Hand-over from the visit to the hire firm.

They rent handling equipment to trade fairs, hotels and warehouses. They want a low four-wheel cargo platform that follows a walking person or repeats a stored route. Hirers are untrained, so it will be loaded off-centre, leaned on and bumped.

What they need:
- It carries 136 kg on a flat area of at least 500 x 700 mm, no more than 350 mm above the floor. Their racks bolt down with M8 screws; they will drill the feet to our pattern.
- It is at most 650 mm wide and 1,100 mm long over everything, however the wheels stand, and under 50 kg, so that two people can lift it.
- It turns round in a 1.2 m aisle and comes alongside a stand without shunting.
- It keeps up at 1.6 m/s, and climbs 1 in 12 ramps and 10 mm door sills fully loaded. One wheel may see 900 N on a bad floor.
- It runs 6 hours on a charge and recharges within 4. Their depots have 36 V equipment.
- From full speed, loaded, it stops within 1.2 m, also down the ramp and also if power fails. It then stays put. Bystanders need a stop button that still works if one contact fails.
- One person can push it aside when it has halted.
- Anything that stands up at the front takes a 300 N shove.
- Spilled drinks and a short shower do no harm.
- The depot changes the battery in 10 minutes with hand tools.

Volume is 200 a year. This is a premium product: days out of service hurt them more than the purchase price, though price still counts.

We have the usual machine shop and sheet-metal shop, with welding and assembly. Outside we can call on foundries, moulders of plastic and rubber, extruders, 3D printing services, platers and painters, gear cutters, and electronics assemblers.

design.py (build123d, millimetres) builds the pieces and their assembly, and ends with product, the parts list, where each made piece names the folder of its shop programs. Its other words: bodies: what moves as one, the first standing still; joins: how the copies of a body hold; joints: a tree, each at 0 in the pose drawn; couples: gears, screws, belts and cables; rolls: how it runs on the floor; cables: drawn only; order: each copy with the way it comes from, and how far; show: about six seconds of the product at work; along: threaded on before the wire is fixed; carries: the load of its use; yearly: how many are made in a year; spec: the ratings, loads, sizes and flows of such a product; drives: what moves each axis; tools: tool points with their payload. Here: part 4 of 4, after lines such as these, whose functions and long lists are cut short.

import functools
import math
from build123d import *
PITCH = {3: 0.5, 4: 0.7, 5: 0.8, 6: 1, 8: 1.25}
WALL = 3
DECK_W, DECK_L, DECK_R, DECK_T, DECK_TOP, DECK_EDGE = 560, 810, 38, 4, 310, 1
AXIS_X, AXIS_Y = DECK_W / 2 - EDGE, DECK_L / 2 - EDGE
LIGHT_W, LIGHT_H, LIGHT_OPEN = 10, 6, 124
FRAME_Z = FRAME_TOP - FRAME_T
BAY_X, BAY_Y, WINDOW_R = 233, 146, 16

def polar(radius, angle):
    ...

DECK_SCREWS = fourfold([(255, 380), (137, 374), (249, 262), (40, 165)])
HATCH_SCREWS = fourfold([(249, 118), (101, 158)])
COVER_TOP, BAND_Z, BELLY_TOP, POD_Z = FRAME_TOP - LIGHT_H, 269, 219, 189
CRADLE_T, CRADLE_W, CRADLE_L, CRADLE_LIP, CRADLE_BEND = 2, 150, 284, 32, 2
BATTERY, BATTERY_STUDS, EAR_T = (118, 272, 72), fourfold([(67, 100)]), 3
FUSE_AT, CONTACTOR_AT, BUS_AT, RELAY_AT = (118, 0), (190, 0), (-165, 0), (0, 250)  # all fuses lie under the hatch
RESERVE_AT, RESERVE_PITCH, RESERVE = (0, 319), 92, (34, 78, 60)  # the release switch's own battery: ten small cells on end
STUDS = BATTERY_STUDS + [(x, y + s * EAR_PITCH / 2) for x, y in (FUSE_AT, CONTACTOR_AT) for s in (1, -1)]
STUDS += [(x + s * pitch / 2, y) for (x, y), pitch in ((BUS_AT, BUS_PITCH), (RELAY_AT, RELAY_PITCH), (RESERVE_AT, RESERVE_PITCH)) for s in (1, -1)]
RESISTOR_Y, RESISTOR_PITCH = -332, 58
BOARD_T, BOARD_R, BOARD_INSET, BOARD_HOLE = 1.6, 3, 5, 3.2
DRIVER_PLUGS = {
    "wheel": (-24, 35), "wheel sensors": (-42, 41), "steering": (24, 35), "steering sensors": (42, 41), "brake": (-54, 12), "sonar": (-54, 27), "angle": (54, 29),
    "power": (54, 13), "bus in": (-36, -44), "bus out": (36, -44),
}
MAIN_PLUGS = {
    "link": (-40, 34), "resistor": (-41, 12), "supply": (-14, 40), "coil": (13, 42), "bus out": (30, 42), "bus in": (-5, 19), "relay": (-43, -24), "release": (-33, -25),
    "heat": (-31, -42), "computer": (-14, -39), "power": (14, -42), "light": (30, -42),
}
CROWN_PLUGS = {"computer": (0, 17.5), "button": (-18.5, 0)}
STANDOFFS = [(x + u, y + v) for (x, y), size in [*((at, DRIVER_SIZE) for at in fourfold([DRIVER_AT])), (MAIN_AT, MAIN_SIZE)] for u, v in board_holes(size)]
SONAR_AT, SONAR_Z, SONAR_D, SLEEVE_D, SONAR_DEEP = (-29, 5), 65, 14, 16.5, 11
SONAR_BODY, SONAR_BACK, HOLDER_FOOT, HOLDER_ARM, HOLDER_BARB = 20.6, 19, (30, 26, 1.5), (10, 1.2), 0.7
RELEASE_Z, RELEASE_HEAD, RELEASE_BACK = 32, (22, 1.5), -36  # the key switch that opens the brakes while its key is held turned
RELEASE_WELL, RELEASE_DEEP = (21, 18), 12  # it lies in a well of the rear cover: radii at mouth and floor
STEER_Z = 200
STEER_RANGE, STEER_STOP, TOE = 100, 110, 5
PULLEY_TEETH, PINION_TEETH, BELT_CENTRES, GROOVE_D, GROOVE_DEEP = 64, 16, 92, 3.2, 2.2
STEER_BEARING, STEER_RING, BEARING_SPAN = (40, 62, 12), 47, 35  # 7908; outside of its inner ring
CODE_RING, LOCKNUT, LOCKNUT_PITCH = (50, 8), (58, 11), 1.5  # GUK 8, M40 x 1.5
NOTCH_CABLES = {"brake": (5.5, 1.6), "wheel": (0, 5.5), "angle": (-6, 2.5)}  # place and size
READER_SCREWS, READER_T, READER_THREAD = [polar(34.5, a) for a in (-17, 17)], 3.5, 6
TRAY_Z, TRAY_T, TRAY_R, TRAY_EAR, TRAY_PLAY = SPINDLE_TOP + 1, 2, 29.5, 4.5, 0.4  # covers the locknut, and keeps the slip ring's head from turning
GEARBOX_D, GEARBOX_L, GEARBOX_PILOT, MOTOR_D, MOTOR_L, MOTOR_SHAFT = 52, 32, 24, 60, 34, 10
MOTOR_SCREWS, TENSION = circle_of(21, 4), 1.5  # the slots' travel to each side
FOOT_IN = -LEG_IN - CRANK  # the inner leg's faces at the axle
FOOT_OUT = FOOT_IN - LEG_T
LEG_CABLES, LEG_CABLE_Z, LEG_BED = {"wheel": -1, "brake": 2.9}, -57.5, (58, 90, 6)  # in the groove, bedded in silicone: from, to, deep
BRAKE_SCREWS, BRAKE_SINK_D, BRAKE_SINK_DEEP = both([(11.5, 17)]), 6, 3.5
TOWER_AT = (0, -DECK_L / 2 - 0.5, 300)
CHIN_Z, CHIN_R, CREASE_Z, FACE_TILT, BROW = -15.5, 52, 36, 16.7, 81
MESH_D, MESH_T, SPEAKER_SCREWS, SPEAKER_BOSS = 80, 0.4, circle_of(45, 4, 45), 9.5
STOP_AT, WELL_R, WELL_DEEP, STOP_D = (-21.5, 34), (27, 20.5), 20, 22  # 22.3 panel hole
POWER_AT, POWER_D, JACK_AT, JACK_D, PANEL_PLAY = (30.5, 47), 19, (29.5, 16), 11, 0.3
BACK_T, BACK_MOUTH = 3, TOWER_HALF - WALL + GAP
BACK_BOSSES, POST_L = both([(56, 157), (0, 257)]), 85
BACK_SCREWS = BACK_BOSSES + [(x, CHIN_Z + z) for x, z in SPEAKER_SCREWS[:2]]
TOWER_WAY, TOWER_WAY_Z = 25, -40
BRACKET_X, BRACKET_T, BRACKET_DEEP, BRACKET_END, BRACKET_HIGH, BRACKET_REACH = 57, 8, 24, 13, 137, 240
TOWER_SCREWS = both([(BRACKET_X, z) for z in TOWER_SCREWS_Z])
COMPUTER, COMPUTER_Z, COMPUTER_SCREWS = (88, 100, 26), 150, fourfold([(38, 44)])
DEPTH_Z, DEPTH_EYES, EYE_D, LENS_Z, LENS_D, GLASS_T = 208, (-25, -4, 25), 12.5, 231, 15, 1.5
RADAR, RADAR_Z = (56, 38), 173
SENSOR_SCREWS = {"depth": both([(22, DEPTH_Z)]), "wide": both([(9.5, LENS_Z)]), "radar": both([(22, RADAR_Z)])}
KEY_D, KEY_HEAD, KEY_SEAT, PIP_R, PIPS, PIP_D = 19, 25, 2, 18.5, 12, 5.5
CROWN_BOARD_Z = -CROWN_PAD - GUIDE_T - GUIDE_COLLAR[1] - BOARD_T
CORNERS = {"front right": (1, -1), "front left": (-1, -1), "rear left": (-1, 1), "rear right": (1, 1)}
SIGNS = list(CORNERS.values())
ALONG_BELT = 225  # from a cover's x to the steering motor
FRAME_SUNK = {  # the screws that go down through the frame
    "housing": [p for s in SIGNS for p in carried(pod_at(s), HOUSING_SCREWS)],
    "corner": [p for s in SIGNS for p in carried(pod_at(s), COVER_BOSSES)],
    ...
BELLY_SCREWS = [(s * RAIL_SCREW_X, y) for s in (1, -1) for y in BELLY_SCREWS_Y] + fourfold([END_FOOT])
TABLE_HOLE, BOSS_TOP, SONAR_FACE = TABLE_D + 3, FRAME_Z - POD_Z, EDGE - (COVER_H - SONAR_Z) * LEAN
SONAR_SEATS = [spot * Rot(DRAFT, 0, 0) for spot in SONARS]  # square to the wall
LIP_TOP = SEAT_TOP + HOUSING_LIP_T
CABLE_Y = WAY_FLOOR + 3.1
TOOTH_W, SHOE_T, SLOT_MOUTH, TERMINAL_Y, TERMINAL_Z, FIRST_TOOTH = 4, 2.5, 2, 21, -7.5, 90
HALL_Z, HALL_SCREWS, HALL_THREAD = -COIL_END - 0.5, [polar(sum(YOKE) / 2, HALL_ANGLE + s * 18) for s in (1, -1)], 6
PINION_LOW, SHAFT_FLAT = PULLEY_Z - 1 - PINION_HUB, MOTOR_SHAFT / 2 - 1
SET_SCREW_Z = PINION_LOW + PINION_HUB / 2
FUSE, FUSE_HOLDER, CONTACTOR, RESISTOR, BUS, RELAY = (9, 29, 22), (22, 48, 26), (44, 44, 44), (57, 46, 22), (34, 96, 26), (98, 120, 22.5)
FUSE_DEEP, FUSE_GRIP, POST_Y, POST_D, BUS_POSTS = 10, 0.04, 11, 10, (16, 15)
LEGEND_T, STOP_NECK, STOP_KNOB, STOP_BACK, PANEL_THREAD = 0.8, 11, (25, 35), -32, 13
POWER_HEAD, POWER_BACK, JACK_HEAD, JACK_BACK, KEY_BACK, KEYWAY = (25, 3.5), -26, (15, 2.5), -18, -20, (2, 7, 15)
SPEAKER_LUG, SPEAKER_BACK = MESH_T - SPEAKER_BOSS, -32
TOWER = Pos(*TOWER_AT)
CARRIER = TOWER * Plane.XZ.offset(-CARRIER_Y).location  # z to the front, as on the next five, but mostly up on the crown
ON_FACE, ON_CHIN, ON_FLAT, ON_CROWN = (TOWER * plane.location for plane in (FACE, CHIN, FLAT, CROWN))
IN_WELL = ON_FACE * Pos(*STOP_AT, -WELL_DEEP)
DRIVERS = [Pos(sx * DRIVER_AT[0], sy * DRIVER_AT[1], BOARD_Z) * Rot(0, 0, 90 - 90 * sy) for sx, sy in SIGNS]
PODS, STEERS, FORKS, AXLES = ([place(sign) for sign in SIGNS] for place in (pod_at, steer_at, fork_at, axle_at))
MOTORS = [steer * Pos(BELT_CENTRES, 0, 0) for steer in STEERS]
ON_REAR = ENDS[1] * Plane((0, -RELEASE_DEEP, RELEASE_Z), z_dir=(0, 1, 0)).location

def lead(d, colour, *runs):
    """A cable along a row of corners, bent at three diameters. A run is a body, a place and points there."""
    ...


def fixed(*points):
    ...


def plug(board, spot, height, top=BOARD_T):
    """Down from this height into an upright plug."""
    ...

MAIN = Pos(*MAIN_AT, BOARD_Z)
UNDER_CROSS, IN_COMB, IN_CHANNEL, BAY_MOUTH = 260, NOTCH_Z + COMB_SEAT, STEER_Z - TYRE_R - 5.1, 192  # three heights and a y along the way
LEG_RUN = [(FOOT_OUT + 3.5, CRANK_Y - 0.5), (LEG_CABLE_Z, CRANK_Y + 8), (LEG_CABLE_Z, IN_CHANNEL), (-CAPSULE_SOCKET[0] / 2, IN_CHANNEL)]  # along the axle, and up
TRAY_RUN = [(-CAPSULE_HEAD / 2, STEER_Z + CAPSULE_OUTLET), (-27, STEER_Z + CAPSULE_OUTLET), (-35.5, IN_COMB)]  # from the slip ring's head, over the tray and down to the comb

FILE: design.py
def corner_cables(k):
    (corner, (sx, sy)), axle, driver = list(CORNERS.items())[k], AXLES[k], DRIVERS[k]
    fork = f"{corner} fork"

    def near(*points):
        return fixed(*((sx * (AXIS_X + u), sy * (AXIS_Y + v), z) for u, v, z in points))

    def to_driver(use, height, mouth=BAY_MOUTH):
        down = plug(driver, DRIVER_PLUGS[use], height)
        return fixed((down[2][0], sy * mouth, height), *down[2:])

    def to_socket(use):
        """Level, into a motor's socket at the board's edge."""
        x, y = DRIVER_PLUGS[use]
        return ("chassis", driver, (x, y + 45, BOARD_T + 3), (x, y, BOARD_T + 3))

    def through_comb(use, before, *beyond):
        return near(*((NOTCH_CABLES[use][0], v, z) for v, z in (*before, (-60, IN_COMB), *beyond)))

    def up_leg(use):
        return (fork, axle, *((LEG_CABLES[use], y, z) for z, y in LEG_RUN))

    sonar, loop, z = SONAR_FACE - SONAR_BACK, SONAR_FACE - SONAR_BACK - 10, POD_Z + SONAR_Z
    far, close = SONAR_AT
    reader = polar(36, ALONG_BELT)
    return [
        lead(NOTCH_CABLES["wheel"][1], "black", (fork, axle, (0, TERMINAL_Y, TERMINAL_Z), (0, CABLE_Y, TERMINAL_Z), (0, CABLE_Y, FOOT_OUT + 3.5)), up_leg("wheel")),
        lead(NOTCH_CABLES["wheel"][1], "black", through_comb("wheel", TRAY_RUN), to_socket("wheel")),
        lead(NOTCH_CABLES["brake"][1], "grey", (fork, axle, (2, 16, FOOT_IN), (2, 16, FOOT_OUT + 6)), up_leg("brake")),
        lead(NOTCH_CABLES["brake"][1], "grey", through_comb("brake", TRAY_RUN, (-115, UNDER_CROSS + 8)), to_driver("brake", UNDER_CROSS + 8, BAY_MOUTH - 8)),
        lead(1.5, "white", (fork, axle, (4, -21, HALL_Z), (4, -21, TERMINAL_Z), (18, -10, TERMINAL_Z), (16, TERMINAL_Y + 1, TERMINAL_Z), (7, TERMINAL_Y + 1, TERMINAL_Z))),
        lead(4.5, "black", near((*(v + d for v, d in zip(polar(BELT_CENTRES, ALONG_BELT), (0, -MOTOR_D / 2))), 262), (-65, -113, 262)), to_socket("steering")),
        lead(
            NOTCH_CABLES["angle"][1], "grey", near((*reader, STEER_Z + LIP_TOP + READER_T), (*reader, IN_COMB)), through_comb("angle", [(-32, IN_COMB)], (-110, UNDER_CROSS + 10)),
            to_driver("angle", UNDER_CROSS + 10),
        ),
        lead(2, "blue", near((sonar, far - 3, z), (loop, far - 3, z), (loop, -70, z), (20, -115, z - 12)), to_driver("sonar", z - 12)),
        lead(2, "blue", near((sonar, far + 3, z), (loop, far + 3, z), (loop, close - 3, z), (sonar, close - 3, z))),
        lead(2, "blue", near((sonar, close + 3, z), (loop, close + 3, z), (close + 3, loop, z), (close + 3, sonar, z))),
        lead(2, "blue", near((close - 3, sonar, z), (close - 3, loop, z), (far + 3, loop, z), (far + 3, sonar, z))),
    ]


SOCKET_X, SOCKET_Z, HOLDER_Z = BATTERY[0] / 2 + 8, BELLY_TOP + CRADLE_T + BATTERY[2] - 17, BELLY_TOP + 15
POST_Z, BUS_TOP = BELLY_TOP + CONTACTOR[2] + POST_D / 2, BELLY_TOP + BUS[2] + 3
FUSE_IN, FUSE_OUT = (FUSE_AT[0] + s * FUSE_HOLDER[0] / 2 for s in (-1, 1))


def bus_post(pole, number, height):
    """Down onto the bus bar: plus is the row to the rear, and the posts count from the right."""
    x, y = BUS_AT[0] + (2.5 - number) * BUS_POSTS[1], BUS_AT[1] + pole * BUS_POSTS[0] / 2
    return fixed((x, y, height), (x, y, BUS_TOP))


def round_battery(lane, end, z):
    """From the right side round the battery's end to the left, so that it still lifts out."""
    before = math.copysign(BAY_Y - 20, end)
    return [(lane, before, z), (lane, end, z), (-lane, end, z), (-lane, before, z)]


def driver_feed(k, pole):
    """One core from a driver to its post."""
    sx, sy = SIGNS[k]
    (x, y), height = DRIVER_PLUGS["power"], UNDER_CROSS - 6 + 2 * pole
    start = plug(DRIVERS[k], (x, y + 2.5 * pole), height)
    way_round = round_battery(92, sy * (BAY_MOUTH - 8), height)[1:] if sx > 0 else []
    return lead(3, "red" if pole > 0 else "black", fixed(*start[:1:-1], *way_round), bus_post(pole, 3.5 - sx + sy / 2, BUS_TOP + 16 + 2 * sy))


def onto_relay(x, height):
    y = RELAY_AT[1] - RELAY[0] / 2 + 12
    return fixed((x, y, height), (x, y, BELLY_TOP + RELAY[2]))


def bus_link(first, second, *points):
    """The cable for CAN, the two stop lines and the brakes' release, from one board to the next: a driver by its number, or else the main board."""
    start, end = (
        plug(MAIN, MAIN_PLUGS[use], 246) if k is None else plug(DRIVERS[k], DRIVER_PLUGS[use], 246)
        for k, use in ((first, "bus out"), (second, "bus in"))
    )
    return lead(4, "violet", fixed(*start[:1:-1], *points), end)


def from_main(d, colour, use, height, *runs, aside=0):
    x, y = MAIN_PLUGS[use]
    return lead(d, colour, fixed(*plug(MAIN, (x + aside, y), height)[:1:-1]), *runs)


def through_bush(x, z):
    """Forward through the tower's foot."""
    z += TOWER_AT[2] + TOWER_WAY_Z
    return fixed((x, TOWER_AT[1] + 50, z), (x, TOWER_AT[1] - 25, z))


def in_tower(*points):
    return ("chassis", TOWER, *points)


def from_behind(place, spot, back, reach=16):
    return ("chassis", place, (*spot, back - reach), (*spot, back))


COMPUTER_FACE, COMPUTER_LOW = -BACK_T - COMPUTER[2], COMPUTER_Z - COMPUTER[1] / 2
LIGHT_X, LIGHT_Y = BRACKET_X - BRACKET_T - 2, (LIGHT_W - DECK_L) / 2
RESISTOR_BACK, RESISTOR_MID = RESISTOR_Y + RESISTOR[0] / 2, FRAME_Z - RESISTOR[2] / 2
POWER_CABLES = [
    lead(5, "red", fixed((SOCKET_X, -POST_Y, SOCKET_Z), (SOCKET_X + 17, -POST_Y, SOCKET_Z), (SOCKET_X + 17, -POST_Y, HOLDER_Z), (FUSE_IN, -POST_Y, HOLDER_Z))),
    lead(5, "red", fixed((FUSE_OUT, -POST_Y, HOLDER_Z), (FUSE_OUT + 17, -POST_Y, HOLDER_Z), (FUSE_OUT + 17, -POST_Y, POST_Z), (CONTACTOR_AT[0] - POST_D / 2, -POST_Y, POST_Z))),
    lead(5, "red", fixed((CONTACTOR_AT[0] - POST_D / 2, POST_Y, POST_Z), (92, POST_Y + 4, POST_Z), *round_battery(92, BAY_MOUTH, UNDER_CROSS + 2), (-92, 8, 274)), bus_post(1, 0, 274)),
    lead(5, "black", fixed((SOCKET_X, POST_Y, SOCKET_Z), (84, POST_Y, SOCKET_Z), *round_battery(84, BAY_MOUTH - 8, UNDER_CROSS + 2), (-84, -8, 274)), bus_post(-1, 0, 274)),
    *(driver_feed(k, pole) for k in range(4) for pole in (1, -1)),
    from_main(2.5, "red", "supply", 246, fixed((90, -BAY_MOUTH, 246), (90, -120, 246), (84, -19, SOCKET_Z - 4), (SOCKET_X, -19, SOCKET_Z - 4)), aside=2),
    from_main(2.5, "black", "supply", 249, fixed((86, -BAY_MOUTH + 4, 249), (86, -120, 249), (80, -19, SOCKET_Z), (SOCKET_X, -19, SOCKET_Z)), aside=-2),
    *(
        from_main(3, colour, "link", 264, fixed((-82 + 2 * pole, -BAY_MOUTH, 264), (-82 + 2 * pole, -60, 264)), bus_post(pole, 1, 282), aside=2.5 * pole)
        for pole, colour in ((1, "orange"), (-1, "black"))
    ),
    from_main(6, "white", "resistor", 258, fixed((-12, -280, RESISTOR_MID), (-12, RESISTOR_BACK, RESISTOR_MID))),
    from_main(2, "brown", "heat", 250, fixed((12, -285, RESISTOR_MID), (12, RESISTOR_BACK, RESISTOR_MID))),
    from_main(4, "white", "coil", 242, fixed((98, -BAY_MOUTH - 8, 242), (98, -40, 242), (CONTACTOR_AT[0] - 10, -40, 252), (CONTACTOR_AT[0] - 10, -CONTACTOR[1] / 2, 252))),
    lead(4.5, "black", ("chassis", ON_FACE, (*JACK_AT, JACK_BACK), (*JACK_AT, JACK_BACK - 25)), fixed(*through_bush(5, 0)[:1:-1], (66, -290, 256), (80, -BAY_MOUTH, 262), (80, -120, 262), (84, -40, SOCKET_Z + 12), (90, 0, SOCKET_Z + 3), (SOCKET_X, 0, SOCKET_Z + 3))),
]
SIGNAL_CABLES = [
    bus_link(None, 0, (102, -BAY_MOUTH - 12, 238), (102, -BAY_MOUTH + 40, 238), (102, -80, 246)),
    bus_link(0, 3, (100, -30, 246), (100, 30, 246)),
    bus_link(3, 2, *round_battery(99, BAY_MOUTH + 6, 248)),
    bus_link(2, 1, (-100, 30, 246), (-100, -30, 246)),
    bus_link(1, None, (-201, -80, 246), (-100, -120, 246), (-100, -BAY_MOUTH - 6, 246), (-40, -229, 250)),
    from_main(4.5, "yellow", "relay", 244, fixed((-88, -BAY_MOUTH - 40, 240), (-88, BAY_MOUTH - 20, 240), (-60, BAY_MOUTH + 14, 268)), onto_relay(-30, 268)),
    lead(4, "yellow", ("chassis", IN_WELL, (0, 0, STOP_BACK), (0, 0, STOP_BACK - 16)), fixed(*through_bush(-5, -2)[:1:-1], (-80, -300, 246), (-81, BAY_MOUTH - 12, 246), (-40, BAY_MOUTH + 10, 272)), onto_relay(0, 272)),
    from_main(3.5, "green", "release", 250, fixed((-94, -BAY_MOUTH - 30, 234), (-94, BAY_MOUTH, 234), (-76, 341, 234)), from_behind(ON_REAR, (0, 0), RELEASE_BACK)),
    lead(2.5, "red", fixed((30, RESERVE_AT[1] + RESERVE[0] / 2, 240), (30, 347, 240), (6, 347, BELLY_TOP + RELEASE_Z), (6, DECK_L / 2 - RELEASE_DEEP + RELEASE_BACK, BELLY_TOP + RELEASE_Z))),
    from_main(2.5, "blue", "light", 250, fixed((LIGHT_X, -355, 270), (LIGHT_X, LIGHT_Y, 270), (LIGHT_X, LIGHT_Y, COVER_TOP + 3), (LIGHT_OPEN / 2, LIGHT_Y, COVER_TOP + 3))),
    from_main(6, "black", "computer", 264, through_bush(-1, 5), in_tower((-1, -25, 20), (0, COMPUTER_FACE / 2, COMPUTER_LOW - 25), (0, COMPUTER_FACE / 2, COMPUTER_LOW))),
    from_main(3.5, "white", "power", 254, through_bush(1, -6), from_behind(ON_FACE, POWER_AT, POWER_BACK)),
    *(
        lead(3, "grey", in_tower((x, COMPUTER_FACE, z), (x, COMPUTER_FACE - 14, z)), from_behind(CARRIER, (0, height), 0))
        for x, z, height in ((0, 165, RADAR_Z), (0, 183, DEPTH_Z), (0, 194, LENS_Z))
    ),
    lead(2.5, "red", in_tower((-20, COMPUTER_FACE / 2, COMPUTER_LOW), (-20, COMPUTER_FACE / 2, 60), (-20, -45, CHIN_Z)), from_behind(ON_CHIN, (-10, 0), SPEAKER_BACK - WALL - MESH_T, 10)),
    lead(3.5, "grey", in_tower((12, COMPUTER_FACE, 190), (12, COMPUTER_FACE - 20, 190)), from_behind(ON_CROWN, CROWN_PLUGS["computer"], CROWN_BOARD_Z, 30)),
    lead(1.5, "white", ("chassis", ON_CROWN, (-4, 0, KEY_BACK), (-4, 0, KEY_BACK - 7)), from_behind(ON_CROWN, CROWN_PLUGS["button"], CROWN_BOARD_Z, 11)),
]
CABLES = [*(cable for k in range(4) for cable in corner_cables(k)), *POWER_CABLES, *SIGNAL_CABLES]


# ================================================================ product
def names(piece, count, batch=0):
    """The copies of a piece, in batches of count: one batch to each corner."""
    return [f"{piece}-{batch * count + k + 1}" for k in range(count)]


def one(piece, corner=0):
    return f"{piece}-{corner + 1}"


def made(name, material, finish):
    return {name: {"folder": name.lower().replace(" ", "_"), "material": material, "finish": finish}}


def bought(name, what, finish=None, material=None, grams=None, threads=None):
    entry = {"bought": what, "finish": finish, "material": material, "grams": grams, "threads": threads}
    return {name: {key: value for key, value in entry.items() if value}}


def thread(d, pitch, z0, z1, points=((0, 0),), male=False):
    return [{"male": male, "d": d, "pitch": pitch, "from": [x, y, z0], "to": [x, y, z1]} for x, y in points]


CREAM, PALE, SLATE, BLACK, BRIGHT = "#d8d3c5 paint", "#cfced8 paint", "#55565b paint", "#1d1d1f paint", "aluminium"
AL, AL_SHEET = "aluminium 6061-T6", "aluminium 5052-H32"
WHEEL_BRAKE = "spring-applied holding brake 36 V 11 W, 6 N m, size 66, hexagon drive, with hand-release screws"
GEARMOTOR = "flat brushless servo motor 36 V 100 W, 0.26 N m, with Hall sensors, 10:1 gearhead and keyed shaft"
STATOR = "frameless outrunner motor stator 97 x 26, 27 slots, 36 V 250 W, 1.1 N m/A, 2 ohm, 5 mH"
SLIP_RING = "capsule slip ring 25 x 86 with flange and keyed sockets, 3 rings of 15 A and 10 of 2 A, 60 V, gold contacts"
STEER_BEARING_NAME = "angular contact ball bearing 7908-2RS, 40 x 62 x 12, of a matched pair"
WHEEL_BEARING_NAME = "sealed ball bearing 6202-2RS C3, 15 x 35 x 11"
STOP_SWITCH = "emergency stop switch 22 mm, two NC contacts, 24 V 3 A, IP65"
PIECES = [
    made("Frame", AL, BRIGHT), made("Deck", AL, PALE), made("Hatch", AL, PALE), made("Payload mount", "free-cutting steel 11SMnPb30", "blackened steel"),
    made("Side rail", "aluminium 6063-T6", SLATE), made("Cross member", AL, BRIGHT), made("Frame stay", AL, BRIGHT), made("End beam", AL, BRIGHT),
    made("Cable comb", "rubber NBR", "black rubber"), made("Cable tray", "acetal (POM)", "white plastic"), made("Hatch gasket", "foam", "black rubber"),
    made("Battery cradle", AL_SHEET, BRIGHT), made("Belly tray", AL_SHEET, SLATE),
    *(made(name, "PC-ABS", "#d8d3c5 plastic") for name in ("Corner cover A", "Corner cover B", "Belt cover", "Tower shell")),
    *(made(name, "PA12", CREAM) for name in ("Front cover", "Rear cover", "Dome")),
    made("Steering housing", AL, BRIGHT), made("Bearing spacer", AL, BRIGHT), made("Spindle spacer", AL, BRIGHT), made("Motor plate", AL, BRIGHT), made("Steering pulley", AL, BRIGHT),
    made("Spindle", "steel C45", "blackened steel"), made("Turntable", AL, CREAM), made("Outer leg", AL, BLACK), made("Inner leg", AL, BLACK),
    made("Axle", "alloy steel 42CrMo4", "blackened steel"), *(made(name, "free-cutting steel 11SMnPb30", "blackened steel") for name in ("Axle sleeve", "Inner sleeve")),
    made("Rim", AL, BRIGHT), made("Outer hub cover", AL, BLACK), made("Inner hub cover", AL, BLACK), made("Bearing cap", AL, BLACK), made("Tyre", "rubber NR", "black rubber"),
    made("Tower bracket", AL, BRIGHT), made("Tower back", AL, CREAM), made("Sensor carrier", AL, BRIGHT), made("Crown light guide", "resin", "#35eeea plastic"),
    *(made(name, "FR4", "green plastic") for name in ("Driver board", "Main board", "Crown board")),
    *(bought(name, "ISO10642 M4x10", "stainless steel") for name in ("Deck screw", "Hatch screw", "Tower screw")),
    *(bought(name, "ISO10642 M4x14") for name in ("Frame screw", "Prop screw", "Cover screw", "Plate screw", "Bracket screw")),
    *(bought(name, "ISO10642 M3x8") for name in ("Belt cover screw", "Back screw", "Computer screw")),
    *(bought(name, "ISO7380 M4x8") for name in ("Cradle screw", "Belly screw", "Resistor screw")),
    *(bought(name, "ISO7380 M3x6") for name in ("Board screw", "Speaker screw", "Hall screw", "Tray screw", "Slip ring screw")),
    *(bought(name, "ISO7380 M3x8") for name in ("Carrier screw", "Sensor screw")),
    *(bought(name, "INSERT M4x6") for name in ("Cover insert", "Foot insert", "Dome insert")),
    *(bought(name, "INSERT M3x5") for name in ("Belt cover insert", "Back insert", "Speaker insert", "Carrier insert")),
    bought("Housing screw", "ISO10642 M6x16"), bought("Stay screw", "ISO10642 M4x20"), bought("Hub screw", "ISO10642 M3x10", "blackened steel"),
    bought("Gearmotor screw", "ISO4762 M4x12"), bought("Reader screw", "ISO4762 M3x8"), bought("Spindle screw", "ISO7380 M5x20"), bought("Leg screw", "ISO4762 M6x20"),
    bought("Brake screw", "ISO4762 M3x14", "blackened steel"), bought("Cap screw", "ISO4762 M3x8", "blackened steel"), bought("Gearmotor washer", "ISO7089 M4"),
    bought("Dome screw", "ISO4762 M4x20", "stainless steel"), bought("Dome washer", "NYLON M4", "black plastic"), bought("Set screw", "ISO4026 M4x5"), bought("Stop pin", "slotted spring pin ISO 8752, 5 x 16", "blackened steel", "spring steel", 1.5),
    bought("Stud", "STUD M4x15"), bought("Stud nut", "ISO10511 M4"), bought("Standoff", "STANDOFF M3x8"),
    *(bought(name, "neutral-cure silicone sealant", "black rubber", "silicone", grams) for name, grams in (("Axle potting", 0.4), ("Leg potting", 1))),
    *(
        bought(name, f"hexagon spacer M3 x {length}, male and female", "zinc steel", AL, grams, thread(3, PITCH[3], 0, -6, male=True) + thread(3, PITCH[3], length, length - 8))
        for name, length, grams in (("Back post", POST_L, 6), ("Tray post", TRAY_Z - LIP_TOP, 1.2))
    ),
    bought("Slip ring case", SLIP_RING, "black plastic", "PBT-GF30", 55), bought("Slip ring rotor", SLIP_RING, "black plastic", "PBT-GF30", 25),
    bought("Axle washer", "ISO7089 M14", "zinc steel"), bought("Axle nut", "ISO10511 M14x1.5", "zinc steel"),
    bought("Wheel bearing inner ring", WHEEL_BEARING_NAME, "steel", "bearing steel 100Cr6", 15), bought("Wheel bearing outer ring", WHEEL_BEARING_NAME, "steel", "bearing steel 100Cr6", 30),
    {"Circlip": {"bought": "circlip for bores DIN 472, 35 x 1.5", "finish": "blackened steel", "material": "spring steel", "grams": 3.5, "flexible": True}},
    bought("Steering bearing inner ring", STEER_BEARING_NAME, "steel", "bearing steel 100Cr6", 40), bought("Steering bearing outer ring", STEER_BEARING_NAME, "steel", "bearing steel 100Cr6", 70),
    bought("Locknut", "self-locking bearing nut with nylon insert GUK 8, M40 x 1.5", "steel", "steel C45", 100, thread(STEER_BEARING[0], LOCKNUT_PITCH, 0, LOCKNUT[1])),
    bought("V-ring", "V-ring seal VA-45", "black rubber", "rubber NBR", 3), bought("Shaft seal", "shaft seal G 22 x 28 x 4", "black rubber", "rubber NBR", 2),
    bought("Inner seal", "shaft seal G 20 x 26 x 4", "black rubber", "rubber NBR", 1.8),
    bought("Wave washer", "bearing preload wave washer 15.5 x 21 x 0.3, 1.8 high, three waves", "steel", "spring steel", 1),
    bought("Stator key", "parallel key DIN 6885 A 6 x 6 x 14", "steel", "steel C45", 4),
    bought("Steering gearmotor", GEARMOTOR, "#303236 paint", "steel", 620, thread(4, PITCH[4], 0, 9, MOTOR_SCREWS)), bought("Gearmotor shaft", GEARMOTOR, "steel", "steel", 30),
    bought("Motor pulley", "timing pulley HTD 5M, 16 teeth, 15 wide, bore 10 with keyway", BRIGHT, AL, 18, [{"male": False, "d": 4, "pitch": PITCH[4], "from": [SHAFT_FLAT + 5, 0, SET_SCREW_Z], "to": [MOTOR_SHAFT / 2, 0, SET_SCREW_Z]}]),
    bought("Belt", "timing belt HTD 400-5M-15", "black rubber", "rubber CR", 24),
    bought("Angle ring", "magnetic code ring 40 x 50 x 8 with locating lug, for absolute encoder", "#3a3a3c plastic", "stainless steel 430", 35),
    bought("Angle reader", "absolute encoder read head, 14 bit, 5 V 0.1 A", "green plastic", "FR4", 5),
    bought("Stator core", STATOR, "steel", "electrical steel M270-35A", 640, thread(3, PITCH[3], HALL_Z, HALL_Z + HALL_THREAD, HALL_SCREWS)), bought("Stator winding", STATOR, "copper", "copper", 260),
    bought("Magnet ring", "frameless outrunner motor rotor 108 x 98, 30 neodymium magnets", "steel", "steel", 360),
    bought("Hall board", "Hall sensor and encoder board for hub motor, 5 V", "green plastic", "FR4", 5),
    bought("Wheel code ring", "magnetic encoder ring 42 x 49 x 3.5, 1024 counts", "#3a3a3c plastic", "ferrite", 7),
    bought("Brake", WHEEL_BRAKE, "#a2a3b5 paint", "steel", 440, thread(3, PITCH[3], FOOT_IN, FOOT_IN + 8, BRAKE_SCREWS)), bought("Brake disc", WHEEL_BRAKE, "#4a4038 plastic", "bakelite", 20),
    bought("Edge light", "side-bend LED neon strip 10 x 6, 12 V 10 W, turquoise", "#35eeea plastic", "silicone", 150),
    bought("Sonar", "ultrasonic sensor 14 mm, 58 kHz, 12 V, LIN bus", CREAM, AL, 7), bought("Sonar sleeve", "ultrasonic sensor sleeve 14 x 16.5", "#96938a rubber", "silicone", 1),
    bought("Sonar holder", "snap-in holder for ultrasonic sensor 14 mm, self-adhesive", "black plastic", "PC-ABS", 1.3),
    bought("Battery", "lithium-ion battery pack 36 V 24.5 Ah, 40 A, with BMS protection, thermistor, fused charge port and 5 A fused auxiliary output", "#26374f plastic", "PC-ABS V0", 4200),
    bought("Release battery", "lithium-ion battery pack 36 V 0.8 Ah, 2 A, with BMS protection", "#26374f plastic", "PC-ABS V0", 270),
    bought("Fuse holder", "MAXI blade fuse holder 58 V 60 A", "black plastic", "PBT-GF30 V0", 45), bought("Fuse", "MAXI blade fuse 58 V 40 A", "#e88a1e plastic", "PA6", 6),
    bought("Contactor", "DC contactor 50 A 48 V with mirror contact, coil 12 V 3 W", "black plastic", "PBT-GF30 V0", 120),
    bought("Safety relay", "two-channel safety relay 12 V 2 W with feedback loop, instant and 0.5 s delayed contacts 6 A", "#e3c21c plastic", "PC V0", 230),
    bought("Brake resistor", "thick-film braking resistor 2 ohm 300 W, 1200 W for 10 s, with thermal switch", "black plastic", AL, 85),
    bought("Bus bar", "two-pole fuse block 58 V 100 A, 2 x 6 terminals, with four 20 A and one 25 A blade fuses", "black plastic", "PA6-GF30 V0", 130),
    bought("Dome seal", "closed-cell EPDM foam strip 3 x 3, self-adhesive, joined to a ring", "black rubber", "foam", 1), bought("Button seal", "ORING 19x1.5"),
    bought("Back seal", "closed-cell EPDM foam L-profile 8 x 4.5, self-adhesive", "black rubber", "foam", 3),
    bought("Grommet", "rubber grommet, panel hole 25, bore 20", "black rubber", "rubber EPDM", 2),
    bought("Computer", "fanless vision computer 12 V 15 W with radio, IMU, audio amplifier and CAN", "#303236 paint", AL, 260, thread(3, PITCH[3], 0, 8, COMPUTER_SCREWS)),
    *(bought(name, what, "#303236 plastic", AL, grams, thread(3, PITCH[3], 0, 6, [(x, 0) for x, _ in SENSOR_SCREWS[use]])) for name, what, grams, use in (
        ("Depth camera", "stereo depth camera module, 50 mm baseline, 5 V 2 W", 15, "depth"), ("Wide camera", "wide-angle colour camera module, 5 V 1 W", 10, "wide"),
        ("Radar", "4D radar module 60 GHz, 5 V 3 W", 25, "radar"),
    )),
    bought("Depth window", "coated filter glass 12.5 x 1.5", "#101014 glass", "glass", 0.5), bought("Camera window", "coated filter glass 15 x 1.5", "#101014 glass", "glass", 0.7),
    bought("Speaker", "loudspeaker 80 mm, 4 ohm 5 W", "black plastic", "steel", 110), bought("Speaker mesh", "woven speaker mesh disc 80", "#8c8b90 paint", "stainless steel 304", 6),
    bought("Stop switch", STOP_SWITCH, "#8e8e92 plastic", "PA6", 25, thread(STOP_D, 1, 0, -PANEL_THREAD, male=True)), bought("Stop knob", STOP_SWITCH, "#d81a20 plastic", "PA6", 10),
    bought("Stop legend", "emergency stop legend disc 40 x 22", "#d8c21a plastic", "PC", 1), bought("Tower sign", "self-adhesive warning sign 64 x 80: do not lean on the tower when the deck is empty", "#d8c21a plastic", "PC", 2), bought("Stop nut", "panel nut M22 x 1", "black plastic", "PA6", 2, thread(STOP_D, 1, 0, 5)),
    bought("Power button", "latching push button switch 19 mm, 48 V 3 A, IP65", "#e6e7f5 plastic", AL, 15, thread(POWER_D, 1, 0, -PANEL_THREAD, male=True)),
    bought("Release switch", "key switch 19 mm, spring return, one NO and one positive-break NC contact, 48 V 3 A, IP65", "#c4c1bc paint", "zinc", 30, thread(POWER_D, 1, 0, -PANEL_THREAD, male=True)),
    bought("Follow button", "piezo push button switch 19 mm, 24 V 0.2 A, IP68", "#c4c1bc paint", AL, 12, thread(KEY_D, 1, -KEY_SEAT, KEY_BACK, male=True)),
    bought("Button nut", "panel nut M19 x 1", "steel", "brass C360", 3, thread(POWER_D, 1, 0, 3)),
    bought("Charge socket", "DC charging socket 5.5 x 2.5, 48 V 10 A", "black plastic", "PBT-GF30 V0", 6, thread(JACK_D, 1, 0, -PANEL_THREAD, male=True)),
    bought("Socket nut", "panel nut M11 x 1", "steel", "brass C360", 1, thread(JACK_D, 1, 0, 2.5)),
]

ABOVE, BELOW, AHEAD, BEHIND = [0, 0, 1], [0, 0, -1], [0, -1, 0], [0, 1, 0]


def way(place, direction=(0, 0, 1)):
    return [round(v, 5) for v in (place * Pos(*direction)).position - place.position]


def put(what, source=None, travel=20):
    step = {"put": [what] if isinstance(what, str) else list(what)}
    return {**step, "from": source, "travel": travel} if source else step


def group(name, *steps):
    return {"group": name, "steps": list(steps)}


def corner_cover(k):
    return f"Corner cover {'BA'[k % 2]}-{k // 2 + 1}"


def bearing(kind, k, place):
    return [f"{kind} bearing {side} ring-{2 * k + place + 1}" for side in ("inner", "outer")]


def fork_steps(k):
    """A wheel is built on its axle, and its fork round it. The wheel's lead lies in the axle's channel, out through its end; its two plugs pass a bore of 15.
    Rotor, brake, sleeve and leg go on over it, and it is lifted into the leg's groove before washer and nut follow."""
    out, inboard, c = way(AXLES[k]), way(AXLES[k], (0, 0, -1)), lambda piece: one(piece, k)
    hub_screws = names("Hub screw", 12, k)
    return [
        group(
            f"inner hub {k}", put(c("Inner hub cover")), put(bearing("Wheel", k, 0), out, 25), put(c("Circlip"), out), put(c("Wheel code ring"), out), put(c("Inner seal"), inboard, 10),
        ),
        group(f"rotor {k}", put(c("Rim")), put(c("Tyre"), out, 50), put(f"@inner hub {k}", inboard), put(hub_screws[:6], inboard), put(c("Magnet ring"), out, 45)),
        group(f"cap {k}", put(c("Bearing cap")), put(c("Shaft seal"), out, 10)),
        group(f"outer hub {k}", put(c("Outer hub cover")), put(f"@cap {k}", out), put(names("Cap screw", 6, k), out), put(bearing("Wheel", k, 1), inboard)),
        group(f"pulley {k}", put(c("Steering pulley")), put(c("Stop pin"), ABOVE)),
        group(f"spindle {k}", put(c("Spindle")), put([c("Slip ring case"), c("Slip ring rotor")], BELOW, 110), put(names("Slip ring screw", 3, k), BELOW)),
        group(
            f"fork {k}", put(c("Axle")), put(c("Stator key"), ABOVE), put([c("Stator core"), c("Stator winding")], inboard, 140), put(c("Hall board"), inboard, 110),
            put(names("Hall screw", 2, k), inboard), {"put": [c("Axle potting")], "in_place": "poured"},
            put(f"@rotor {k}", inboard, 145),  # its bearing runs on the axle before the magnets reach the stator
            put(c("Wave washer"), out, 45), put(f"@outer hub {k}", out, 50), put(hub_screws[6:], out), put(c("Axle sleeve"), out, 30),
            put([c("Brake"), c("Brake disc")], inboard, 80), put(c("Inner sleeve"), inboard, 85), put(c("Inner leg"), inboard, 50), put(names("Brake screw", 2, k), inboard),
            put(c("Axle washer"), inboard, 40), put(c("Axle nut"), inboard, 35), put(c("Outer leg"), out), put(c("Turntable"), ABOVE), put(names("Leg screw", 4, k), ABOVE, 30),
            put(f"@spindle {k}", ABOVE),  # the wheel's plugs go into the slip ring first, and lie in the turntable's well
            put(f"@pulley {k}", ABOVE, 110), put(names("Spindle screw", 6, k), ABOVE, 100), put(c("V-ring"), ABOVE, 95),
            put(c("Belt"), ABOVE, 110), {"put": [c("Leg potting")], "in_place": "poured"},
        ),
    ]


def corner_steps(k):
    """The steering unit takes the fork from below, then the gearmotor, which is drawn back in its slots to tension the belt; its covers are made ready beside it."""
    c, sonars = lambda piece: one(piece, k), list(zip(*(names(piece, 4, k) for piece in ("Sonar sleeve", "Sonar holder", "Sonar")), SONAR_SEATS))
    return [
        *fork_steps(k),
        group(
            f"corner {k}", put(c("Steering housing")), put(bearing("Steering", k, 1), BELOW, 55), put(c("Bearing spacer"), BELOW, 45), put(c("Spindle spacer"), BELOW, 45),
            put(bearing("Steering", k, 0), BELOW), put(c("Motor plate"), BELOW), put(names("Plate screw", 6, k), BELOW),
            put(c("Angle reader"), ABOVE, 30), put(names("Reader screw", 2, k), ABOVE, 35), put(f"@fork {k}", BELOW, 110), put(c("Angle ring"), ABOVE, 40), put(c("Locknut"), ABOVE, 30),
            put(names("Tray post", 3, k), ABOVE, 35), put(c("Cable tray"), ABOVE), put(names("Tray screw", 3, k), ABOVE),
            {"put": [c("Motor pulley")], "path": [way(STEERS[k], (-8, 0, 0)), [0, 0, -30]]}, put([c("Steering gearmotor"), c("Gearmotor shaft")], ABOVE, 110),
            put(c("Set screw"), way(STEERS[k], (1, 0, 0)), 10),
            put(names("Gearmotor washer", 4, k), BELOW), put(names("Gearmotor screw", 4, k), BELOW), put(c("Cable comb"), ABOVE),
        ),
        group(
            f"cover {k}", put(corner_cover(k)), put(names("Cover insert", 4, k), ABOVE),
            *(put(copy, way(PODS[k] * seat, (0, 0, -1)), 25) for *parts, seat in sonars for copy in parts),
        ),
        group(f"belt cover {k}", put(c("Belt cover")), put(names("Belt cover insert", 2, k), BELOW, 10)),
    ]


def covering_steps(k):
    return [
        put(f"@cover {k}", way(STEERS[k], (-1, 0, 0)), 200), put(names("Cover screw", 4, k), ABOVE),
        put(f"@belt cover {k}", way(STEERS[k], (1, 0, 0)), 115), put(names("Belt cover screw", 2, k), BELOW),
    ]


FACE_OUT, FACE_IN, CROWN_OUT, CROWN_IN = (way(place, (0, 0, s)) for place in (ON_FACE, ON_CROWN) for s in (1, -1))
INTO_CROWN = [[14 * v for v in CROWN_IN], [0, 70, -25]]
TOWER_STEPS = [
    group("sensors", put("Sensor carrier-1"), put(["Depth camera-1", "Wide camera-1", "Radar-1"], AHEAD), put(names("Sensor screw", 6), BEHIND)),
    group(
        "dome", put("Dome-1"), put(names("Carrier insert", 4), BEHIND, 60), put([*names("Depth window", 3), "Camera window-1"], AHEAD, 10),
        *({"put": [copy], "path": INTO_CROWN} for copy in ("Crown light guide-1", "Crown board-1")), put("Button seal-1", CROWN_OUT, 10), put("Follow button-1", CROWN_OUT, 25),
        {"put": ["Button nut-2"], "path": INTO_CROWN}, put("@sensors", BEHIND, 80), put(names("Carrier screw", 4), BEHIND, 60), put("Dome seal-1", FACE_IN),
    ),
    group("spine", put("Tower back-1"), put("Back seal-1", AHEAD), put("Grommet-1", BEHIND), put("Computer-1", AHEAD), put(names("Computer screw", 4), BEHIND), put("Tower sign-1", BEHIND)),
    group(
        "tower", put("Tower shell-1"), put(names("Back insert", len(BACK_BOSSES)), BEHIND), put(names("Dome insert", 6), FACE_OUT), put(names("Speaker insert", 4), BEHIND, 110),
        put("Stop legend-1", FACE_OUT, 30), put(["Stop switch-1", "Stop knob-1"], FACE_OUT, 60), put(["Power button-1", "Charge socket-1"], FACE_OUT, 35),
        put(["Stop nut-1", "Button nut-1", "Socket nut-1"], FACE_IN, 110), put("Speaker mesh-1", BEHIND, 110), put("Speaker-1", BEHIND, 110),
        put(names("Speaker screw", 2) + names("Back post", 2), BEHIND, 110), put("@dome", FACE_OUT),
        put(names("Dome washer", 6), FACE_OUT, 50), put(names("Dome screw", 6), FACE_OUT, 50),
    ),
]
BATTERY_NUTS, FRAME_SCREWS = names("Stud nut", len(BATTERY_STUDS)), names("Frame screw", len(FRAME_SUNK["rail"] + FRAME_SUNK["cross"]))

ORDER = [
    *(step for k in range(4) for step in corner_steps(k)), *TOWER_STEPS,
    *(
        group(end, put(f"{end.capitalize()} cover-1"), put(names("Cover insert", 2, 8 + k), ABOVE), put(names("Foot insert", 2, k), BELOW), *more)
        for k, (end, more) in enumerate((("front", []), ("rear", [put("Release switch-1", BEHIND, 55), put("Button nut-3", AHEAD, 50)])))
    ),
    group(
        "belly", put("Belly tray-1"), put(names("Stud", len(STUDS)) + names("Standoff", len(STANDOFFS)), BELOW),
        put([*names("Driver board", 4), "Main board-1"], ABOVE), put(names("Board screw", len(STANDOFFS)), ABOVE),
        put(["Fuse holder-1", "Contactor-1", "Bus bar-1", "Safety relay-1", "Release battery-1"], ABOVE), put(names("Stud nut", len(STUDS))[len(BATTERY_NUTS):], ABOVE),
    ),
    put("Frame-1"), put(names("Payload mount", 8), BELOW), put(names("Side rail", 2), BELOW), put(FRAME_SCREWS[:4], ABOVE),
    *(put(one("Frame stay", k), [-sx, 0, 0]) for k, (sx, _) in enumerate(SIGNS)), put(names("End beam", 2), BELOW, 40),
    put(names("Stay screw", len(FRAME_SUNK["stay"])) + names("Prop screw", len(FRAME_SUNK["prop"])), ABOVE, 30), put("Brake resistor-1", BELOW, 40), put(names("Resistor screw", 2), BELOW),
    put(names("Cross member", 2), BELOW, 40), put(FRAME_SCREWS[4:], ABOVE), put(names("Tower bracket", 2), BELOW, 150), put(names("Bracket screw", len(FRAME_SUNK["bracket"])), ABOVE),
    put("Battery cradle-1", BELOW, 40), put(names("Cradle screw", 4), BELOW),
    *(step for k in range(4) for step in (put(f"@corner {k}", BELOW, 60), put(names("Housing screw", 4, k), ABOVE))),
    put("@front", AHEAD, 60), put("@rear", BEHIND, 60), put(names("Cover screw", 4, 4), ABOVE),
    put("@spine", ABOVE, 220), put(names("Tower screw", len(TOWER_SCREWS)), BEHIND), put("@tower", AHEAD, 120), put(names("Back screw", len(BACK_SCREWS)), BEHIND, 10),
    put("@belly", BELOW, 280), put(names("Belly screw", len(BELLY_SCREWS)), BELOW), *(step for k in range(4) for step in covering_steps(k)),
    put("Battery-1", ABOVE, 100), put(BATTERY_NUTS, ABOVE, 90), put("Fuse-1", ABOVE, 80),
    put("Edge light-1", ABOVE), put("Hatch gasket-1", ABOVE), {"put": ["Deck-1"], "path": [[0, 0, 10], [0, 40, 0]]}, put(names("Deck screw", len(DECK_SCREWS)), ABOVE),
    put("Hatch-1", ABOVE), put(names("Hatch screw", len(HATCH_SCREWS)), ABOVE),
]

FORK_PIECES = {
    "Spindle": 1, "Angle ring": 1, "Locknut": 1, "V-ring": 1, "Steering pulley": 1, "Stop pin": 1, "Spindle screw": 6, "Turntable": 1, "Leg screw": 4, "Outer leg": 1, "Inner leg": 1,
    "Steering bearing inner ring": 2, "Axle": 1, "Axle potting": 1, "Axle sleeve": 1, "Axle washer": 1, "Axle nut": 1, "Stator key": 1, "Stator core": 1, "Stator winding": 1, "Hall board": 1,
    "Hall screw": 2, "Brake": 1, "Brake screw": 2, "Wheel bearing inner ring": 2, "Wave washer": 1, "Inner sleeve": 1, "Leg potting": 1, "Spindle spacer": 1,
    "Slip ring rotor": 1, "Slip ring screw": 3,
}
WHEEL_PIECES = {
    "Rim": 1, "Magnet ring": 1, "Tyre": 1, "Outer hub cover": 1, "Inner hub cover": 1, "Wheel code ring": 1, "Hub screw": 12, "Circlip": 1, "Inner seal": 1, "Bearing cap": 1, "Shaft seal": 1,
    "Cap screw": 6, "Wheel bearing outer ring": 2, "Brake disc": 1,
}
PINION_PIECES = {"Gearmotor shaft": 1, "Motor pulley": 1, "Set screw": 1}
STRAIGHT = {f"{corner} steering": TOE * sx * sy for corner, (sx, sy) in CORNERS.items()}  # where each wheel runs straight ahead
SPIN = round(math.degrees(math.atan2(AXIS_Y, AXIS_X)))  # steered so, it turns on the spot


def corner_joins(k):
    c = lambda piece: one(piece, k)
    pressed = [
        *((copy, c("Steering housing")) for copy in names("Steering bearing outer ring", 2, k)),
        *zip(names("Wheel bearing outer ring", 2, k), (c("Inner hub cover"), c("Outer hub cover"))),
        (c("Tyre"), c("Rim")), (c("Shaft seal"), c("Bearing cap")), (c("Inner seal"), c("Inner hub cover")),
        (c("V-ring"), c("Spindle")), (c("Stop pin"), c("Steering pulley")), *((copy, corner_cover(k)) for copy in names("Cover insert", 4, k) + names("Sonar sleeve", 4, k)),
        *zip(names("Sonar", 4, k), names("Sonar sleeve", 4, k)), *((copy, c("Belt cover")) for copy in names("Belt cover insert", 2, k)),
    ]
    glued = [
        *((c(piece), c("Axle")) for piece in ("Stator core", "Axle potting", "Axle sleeve", "Inner sleeve")), (c("Leg potting"), c("Inner leg")), (c("Magnet ring"), c("Rim")),
        (c("Wheel code ring"), c("Inner hub cover")), (c("Cable comb"), c("Steering housing")), *((copy, corner_cover(k)) for copy in names("Sonar holder", 4, k)),
    ]
    snapped = [(c("Circlip"), c("Inner hub cover")), *zip(names("Sonar", 4, k), names("Sonar holder", 4, k))]
    return [[*pair, how] for how, pairs in (("press", pressed), ("glue", glued), ("snap", snapped)) for pair in pairs]


PRESSED_IN = {
    "Frame-1": names("Payload mount", 8), "Belly tray-1": names("Stud", len(STUDS)) + names("Standoff", len(STANDOFFS)), "Fuse holder-1": ["Fuse-1"],
    "Front cover-1": names("Cover insert", 2, 8) + names("Foot insert", 2), "Rear cover-1": names("Cover insert", 2, 9) + names("Foot insert", 2, 1), "Dome-1": names("Carrier insert", 4),
    "Tower shell-1": names("Back insert", len(BACK_BOSSES)) + names("Dome insert", 6) + names("Speaker insert", 4),
}


def steering(angles):
    """A move of all four forks, to these angles from straight ahead."""
    return {joint: straight + angle for (joint, straight), angle in zip(STRAIGHT.items(), angles)}


product = {
    "name": "Following flatbed robot",
    "yearly": 200,
    "pieces": {name: entry for piece in PIECES for name, entry in piece.items()},
    "bodies": {
        "chassis": ["Frame-1"],
        **{
            f"{corner} {body}": [copy for piece, count in pieces.items() for copy in names(piece, count, k)]
            for k, corner in enumerate(CORNERS) for body, pieces in (("fork", FORK_PIECES), ("wheel", WHEEL_PIECES), ("pinion", PINION_PIECES))
        },
    },
    # Screws in metal have threadlocker, the hub covers lie on sealant, and the braking resistor on thermal paste; none is drawn
    "joins": [
        *(join for k in range(4) for join in corner_joins(k)), *([copy, host, "press"] for host, held in PRESSED_IN.items() for copy in held),
        *([copy, "Dome-1", "glue"] for copy in [*names("Depth window", 3), "Camera window-1", "Crown light guide-1", "Dome seal-1"]), ["Back seal-1", "Tower back-1", "glue"], ["Tower sign-1", "Tower back-1", "glue"],
        ["Edge light-1", "Frame-1", "glue"], ["Speaker mesh-1", "Tower shell-1", "glue"], ["Hatch gasket-1", "Frame-1", "glue"], ["Grommet-1", "Tower back-1", "snap"],
    ],
    "joints": [
        joint for k, corner in enumerate(CORNERS) for joint in (
            {
                "name": f"{corner} steering", "type": "hinge", "on": "chassis", "moves": f"{corner} fork", "at": list(STEERS[k].position), "axis": ABOVE,
                "range": [STRAIGHT[f"{corner} steering"] + s * STEER_RANGE for s in (-1, 1)],
            },
            {"name": f"{corner} wheel", "type": "hinge", "on": f"{corner} fork", "moves": f"{corner} wheel", "at": list(AXLES[k].position), "axis": way(AXLES[k], (0, 0, SIGNS[k][0]))},
            {"name": f"{corner} pinion", "type": "hinge", "on": "chassis", "moves": f"{corner} pinion", "at": list(MOTORS[k].position), "axis": ABOVE},
        )
    ],
    "couples": [
        {"follows": f"{corner} pinion", "drive": f"{corner} steering", "between": [one("Motor pulley", k), one("Steering pulley", k)], "belt": one("Belt", k)}
        for k, corner in enumerate(CORNERS)
    ],
    # Steering: 0.26 N m x 10 x 4 x 0.8 = 8.3 N m. Wheel: 1.1 N m/A x 4.1 A = 4.5 N m, 12 at 11 A; 1180 degrees a second are 1.79 m/s.
    # Loaded, the rated slope of 5 degrees asks 4.2 N m of each wheel and 3.4 of each brake; the controller drives on nothing steeper.
    # Stops from 1.79 m/s with 182 kg, centre 0.45 m high, friction 0.7, weight transfer counted; on the level and down that slope, forward (sideways):
    #   emergency stop, motors and brakes, 700 N at the limit of the trailing tyres: 0.42 and 0.57 m (0.51 and 0.75)
    #   loss of power, brakes and shorted windings (7.8 N m and 9 A a wheel at first), after 30 ms: 0.59 and 0.83 m (0.64 and 0.95). It follows 1.3 m behind at that speed.
    "drives": [
        drive for k, corner in enumerate(CORNERS) for drive in (
            {"joint": f"{corner} steering", "by": [one("Steering gearmotor", k), one("Gearmotor shaft", k)], "rated": 8, "peak": 20, "speed": 150, "brake": False},
            {"joint": f"{corner} wheel", "by": [one("Stator core", k), one("Magnet ring", k)], "rated": 4.5, "peak": 12, "speed": 1180, "brake": True},
        )
    ],
    "tools": [{"on": "Deck-1", "at": [0, 0, DECK_TOP], "payload_kg": 136}],
    "rolls": {"along": AHEAD, "wheels": [[f"{corner} wheel", one("Tyre", k)] for k, corner in enumerate(CORNERS)]},
    "carries": [{"on": ["Deck-1", "Hatch-1"], "newtons": 1335}],
    # Rails:  36 V, 40 A     battery > fuse > contactor > bus bar with its fuses > the four driver boards (red and black cores, 20 A each) and the main board's chopper (orange and black, 25 A)
    #         36 V, 5 A      battery's auxiliary output > main board's fuse > power button (white) > main board's converter; charge socket > battery (black, 8 A)
    #         12 V, 5 A      main board's converter, with a resettable fuse to each branch: computer (3 A), edge light (1.1 A), safety relay and contactor (1.1 A)
    #         12 V, 5 V      each driver board's own two step-down converters, 0.5 A: sonars; Hall sensors, encoders and logic (0.21 A)
    #         5 V, 3 A       computer: cameras, radar and crown board
    # Corner: wheel motor (11 A peak), Hall board and wheel encoder: driver board's first bridge, black 5.5 cable up the inner leg to the slip ring, and on from its head;
    #         at slip ring and board its phases end in an MR30 plug (15 A), its screened sensor cores in a PH plug beside it
    #         brake (0.3 A to open, half of it to hold): driver board's brake output, grey pair beside it, on two more rings; it closes when the bus or the line SAFE is cut
    #         steering motor (8 A peak) with its Hall sensors: second bridge, black 4.5 cable with two such plugs
    #         angle reader: SSI input, grey cable; four sonars: LIN input, blue chain
    # Stop:   the stop switch's two contacts (yellow) > safety relay (yellow, to the main board), which watches both and the contactor's mirror contact (white, with its coil).
    #         Its instant contacts cut SAFE: the brakes close and the drivers brake. After 0.5 s its others cut ENABLE, which feeds the contactor's coil and all gate drivers.
    #         Whenever ENABLE is off, a relay on each driver board drops and shorts the wheel motor's phases, so that the motors go on braking without any supply.
    # Push:   while its key is held turned, the release switch (green) cuts the safety relay's supply and feeds the four brakes by the line FREE, from the release battery (red).
    #         That battery charges through a diode and a resistor on the main board, from behind the power button.
    #         The main board reads FREE, and keeps the contactor open while it is live. The shorted motors hold a loaded roll down 5 degrees to 0.5 m/s.
    #         If the release battery is flat too, each brake has its release screws.
    # Plugs:  on the main board link XT60, resistor XT30, thermal switch PH, power button VH, release Micro-Fit, edge light 2-way XH: none fits another's socket
    # Others: brake resistor (968 W at 44 V, white) and its thermal switch (brown): main board's chopper; precharge and bus voltage: the orange core; edge light: blue
    #         CAN, SAFE, ENABLE and FREE: violet chain through the four drivers and back to the terminator
    #         computer: 12 V and CAN from the main board (black); cameras, radar, crown board (grey) and speaker (red) hang on it, the follow button on the crown board
    "cables": CABLES,
    "order": ORDER,
    "show": [
        {"move": steering([0, 0, 0, 0]), "seconds": 0.4},
        {"move": {"roll": 600}, "seconds": 1.6},
        {"move": steering([-SPIN, SPIN, -SPIN, SPIN]), "seconds": 0.8},
        {"move": steering([-90, 90, -90, 90]), "seconds": 1},  # sideways, with the axle ends turned inward
        {"move": steering([0, 0, 0, 0]), "seconds": 0.8},
        {"move": {"roll": 0}, "seconds": 1.6},
    ],
    "spec": {
        "grams": 41000,
        "size": [DECK_W, None, None], "mates": [["Payload mount-1", "M8"]],
        "volts": 36, "watts": 128, "run_hours": 6,  # the watts are the mean over a charge
        "loads": [{"on": "Tyre-1", "newtons": 900, "way": ABOVE}, {"on": "Tower shell-1", "newtons": 300, "way": BEHIND}],
    },
}
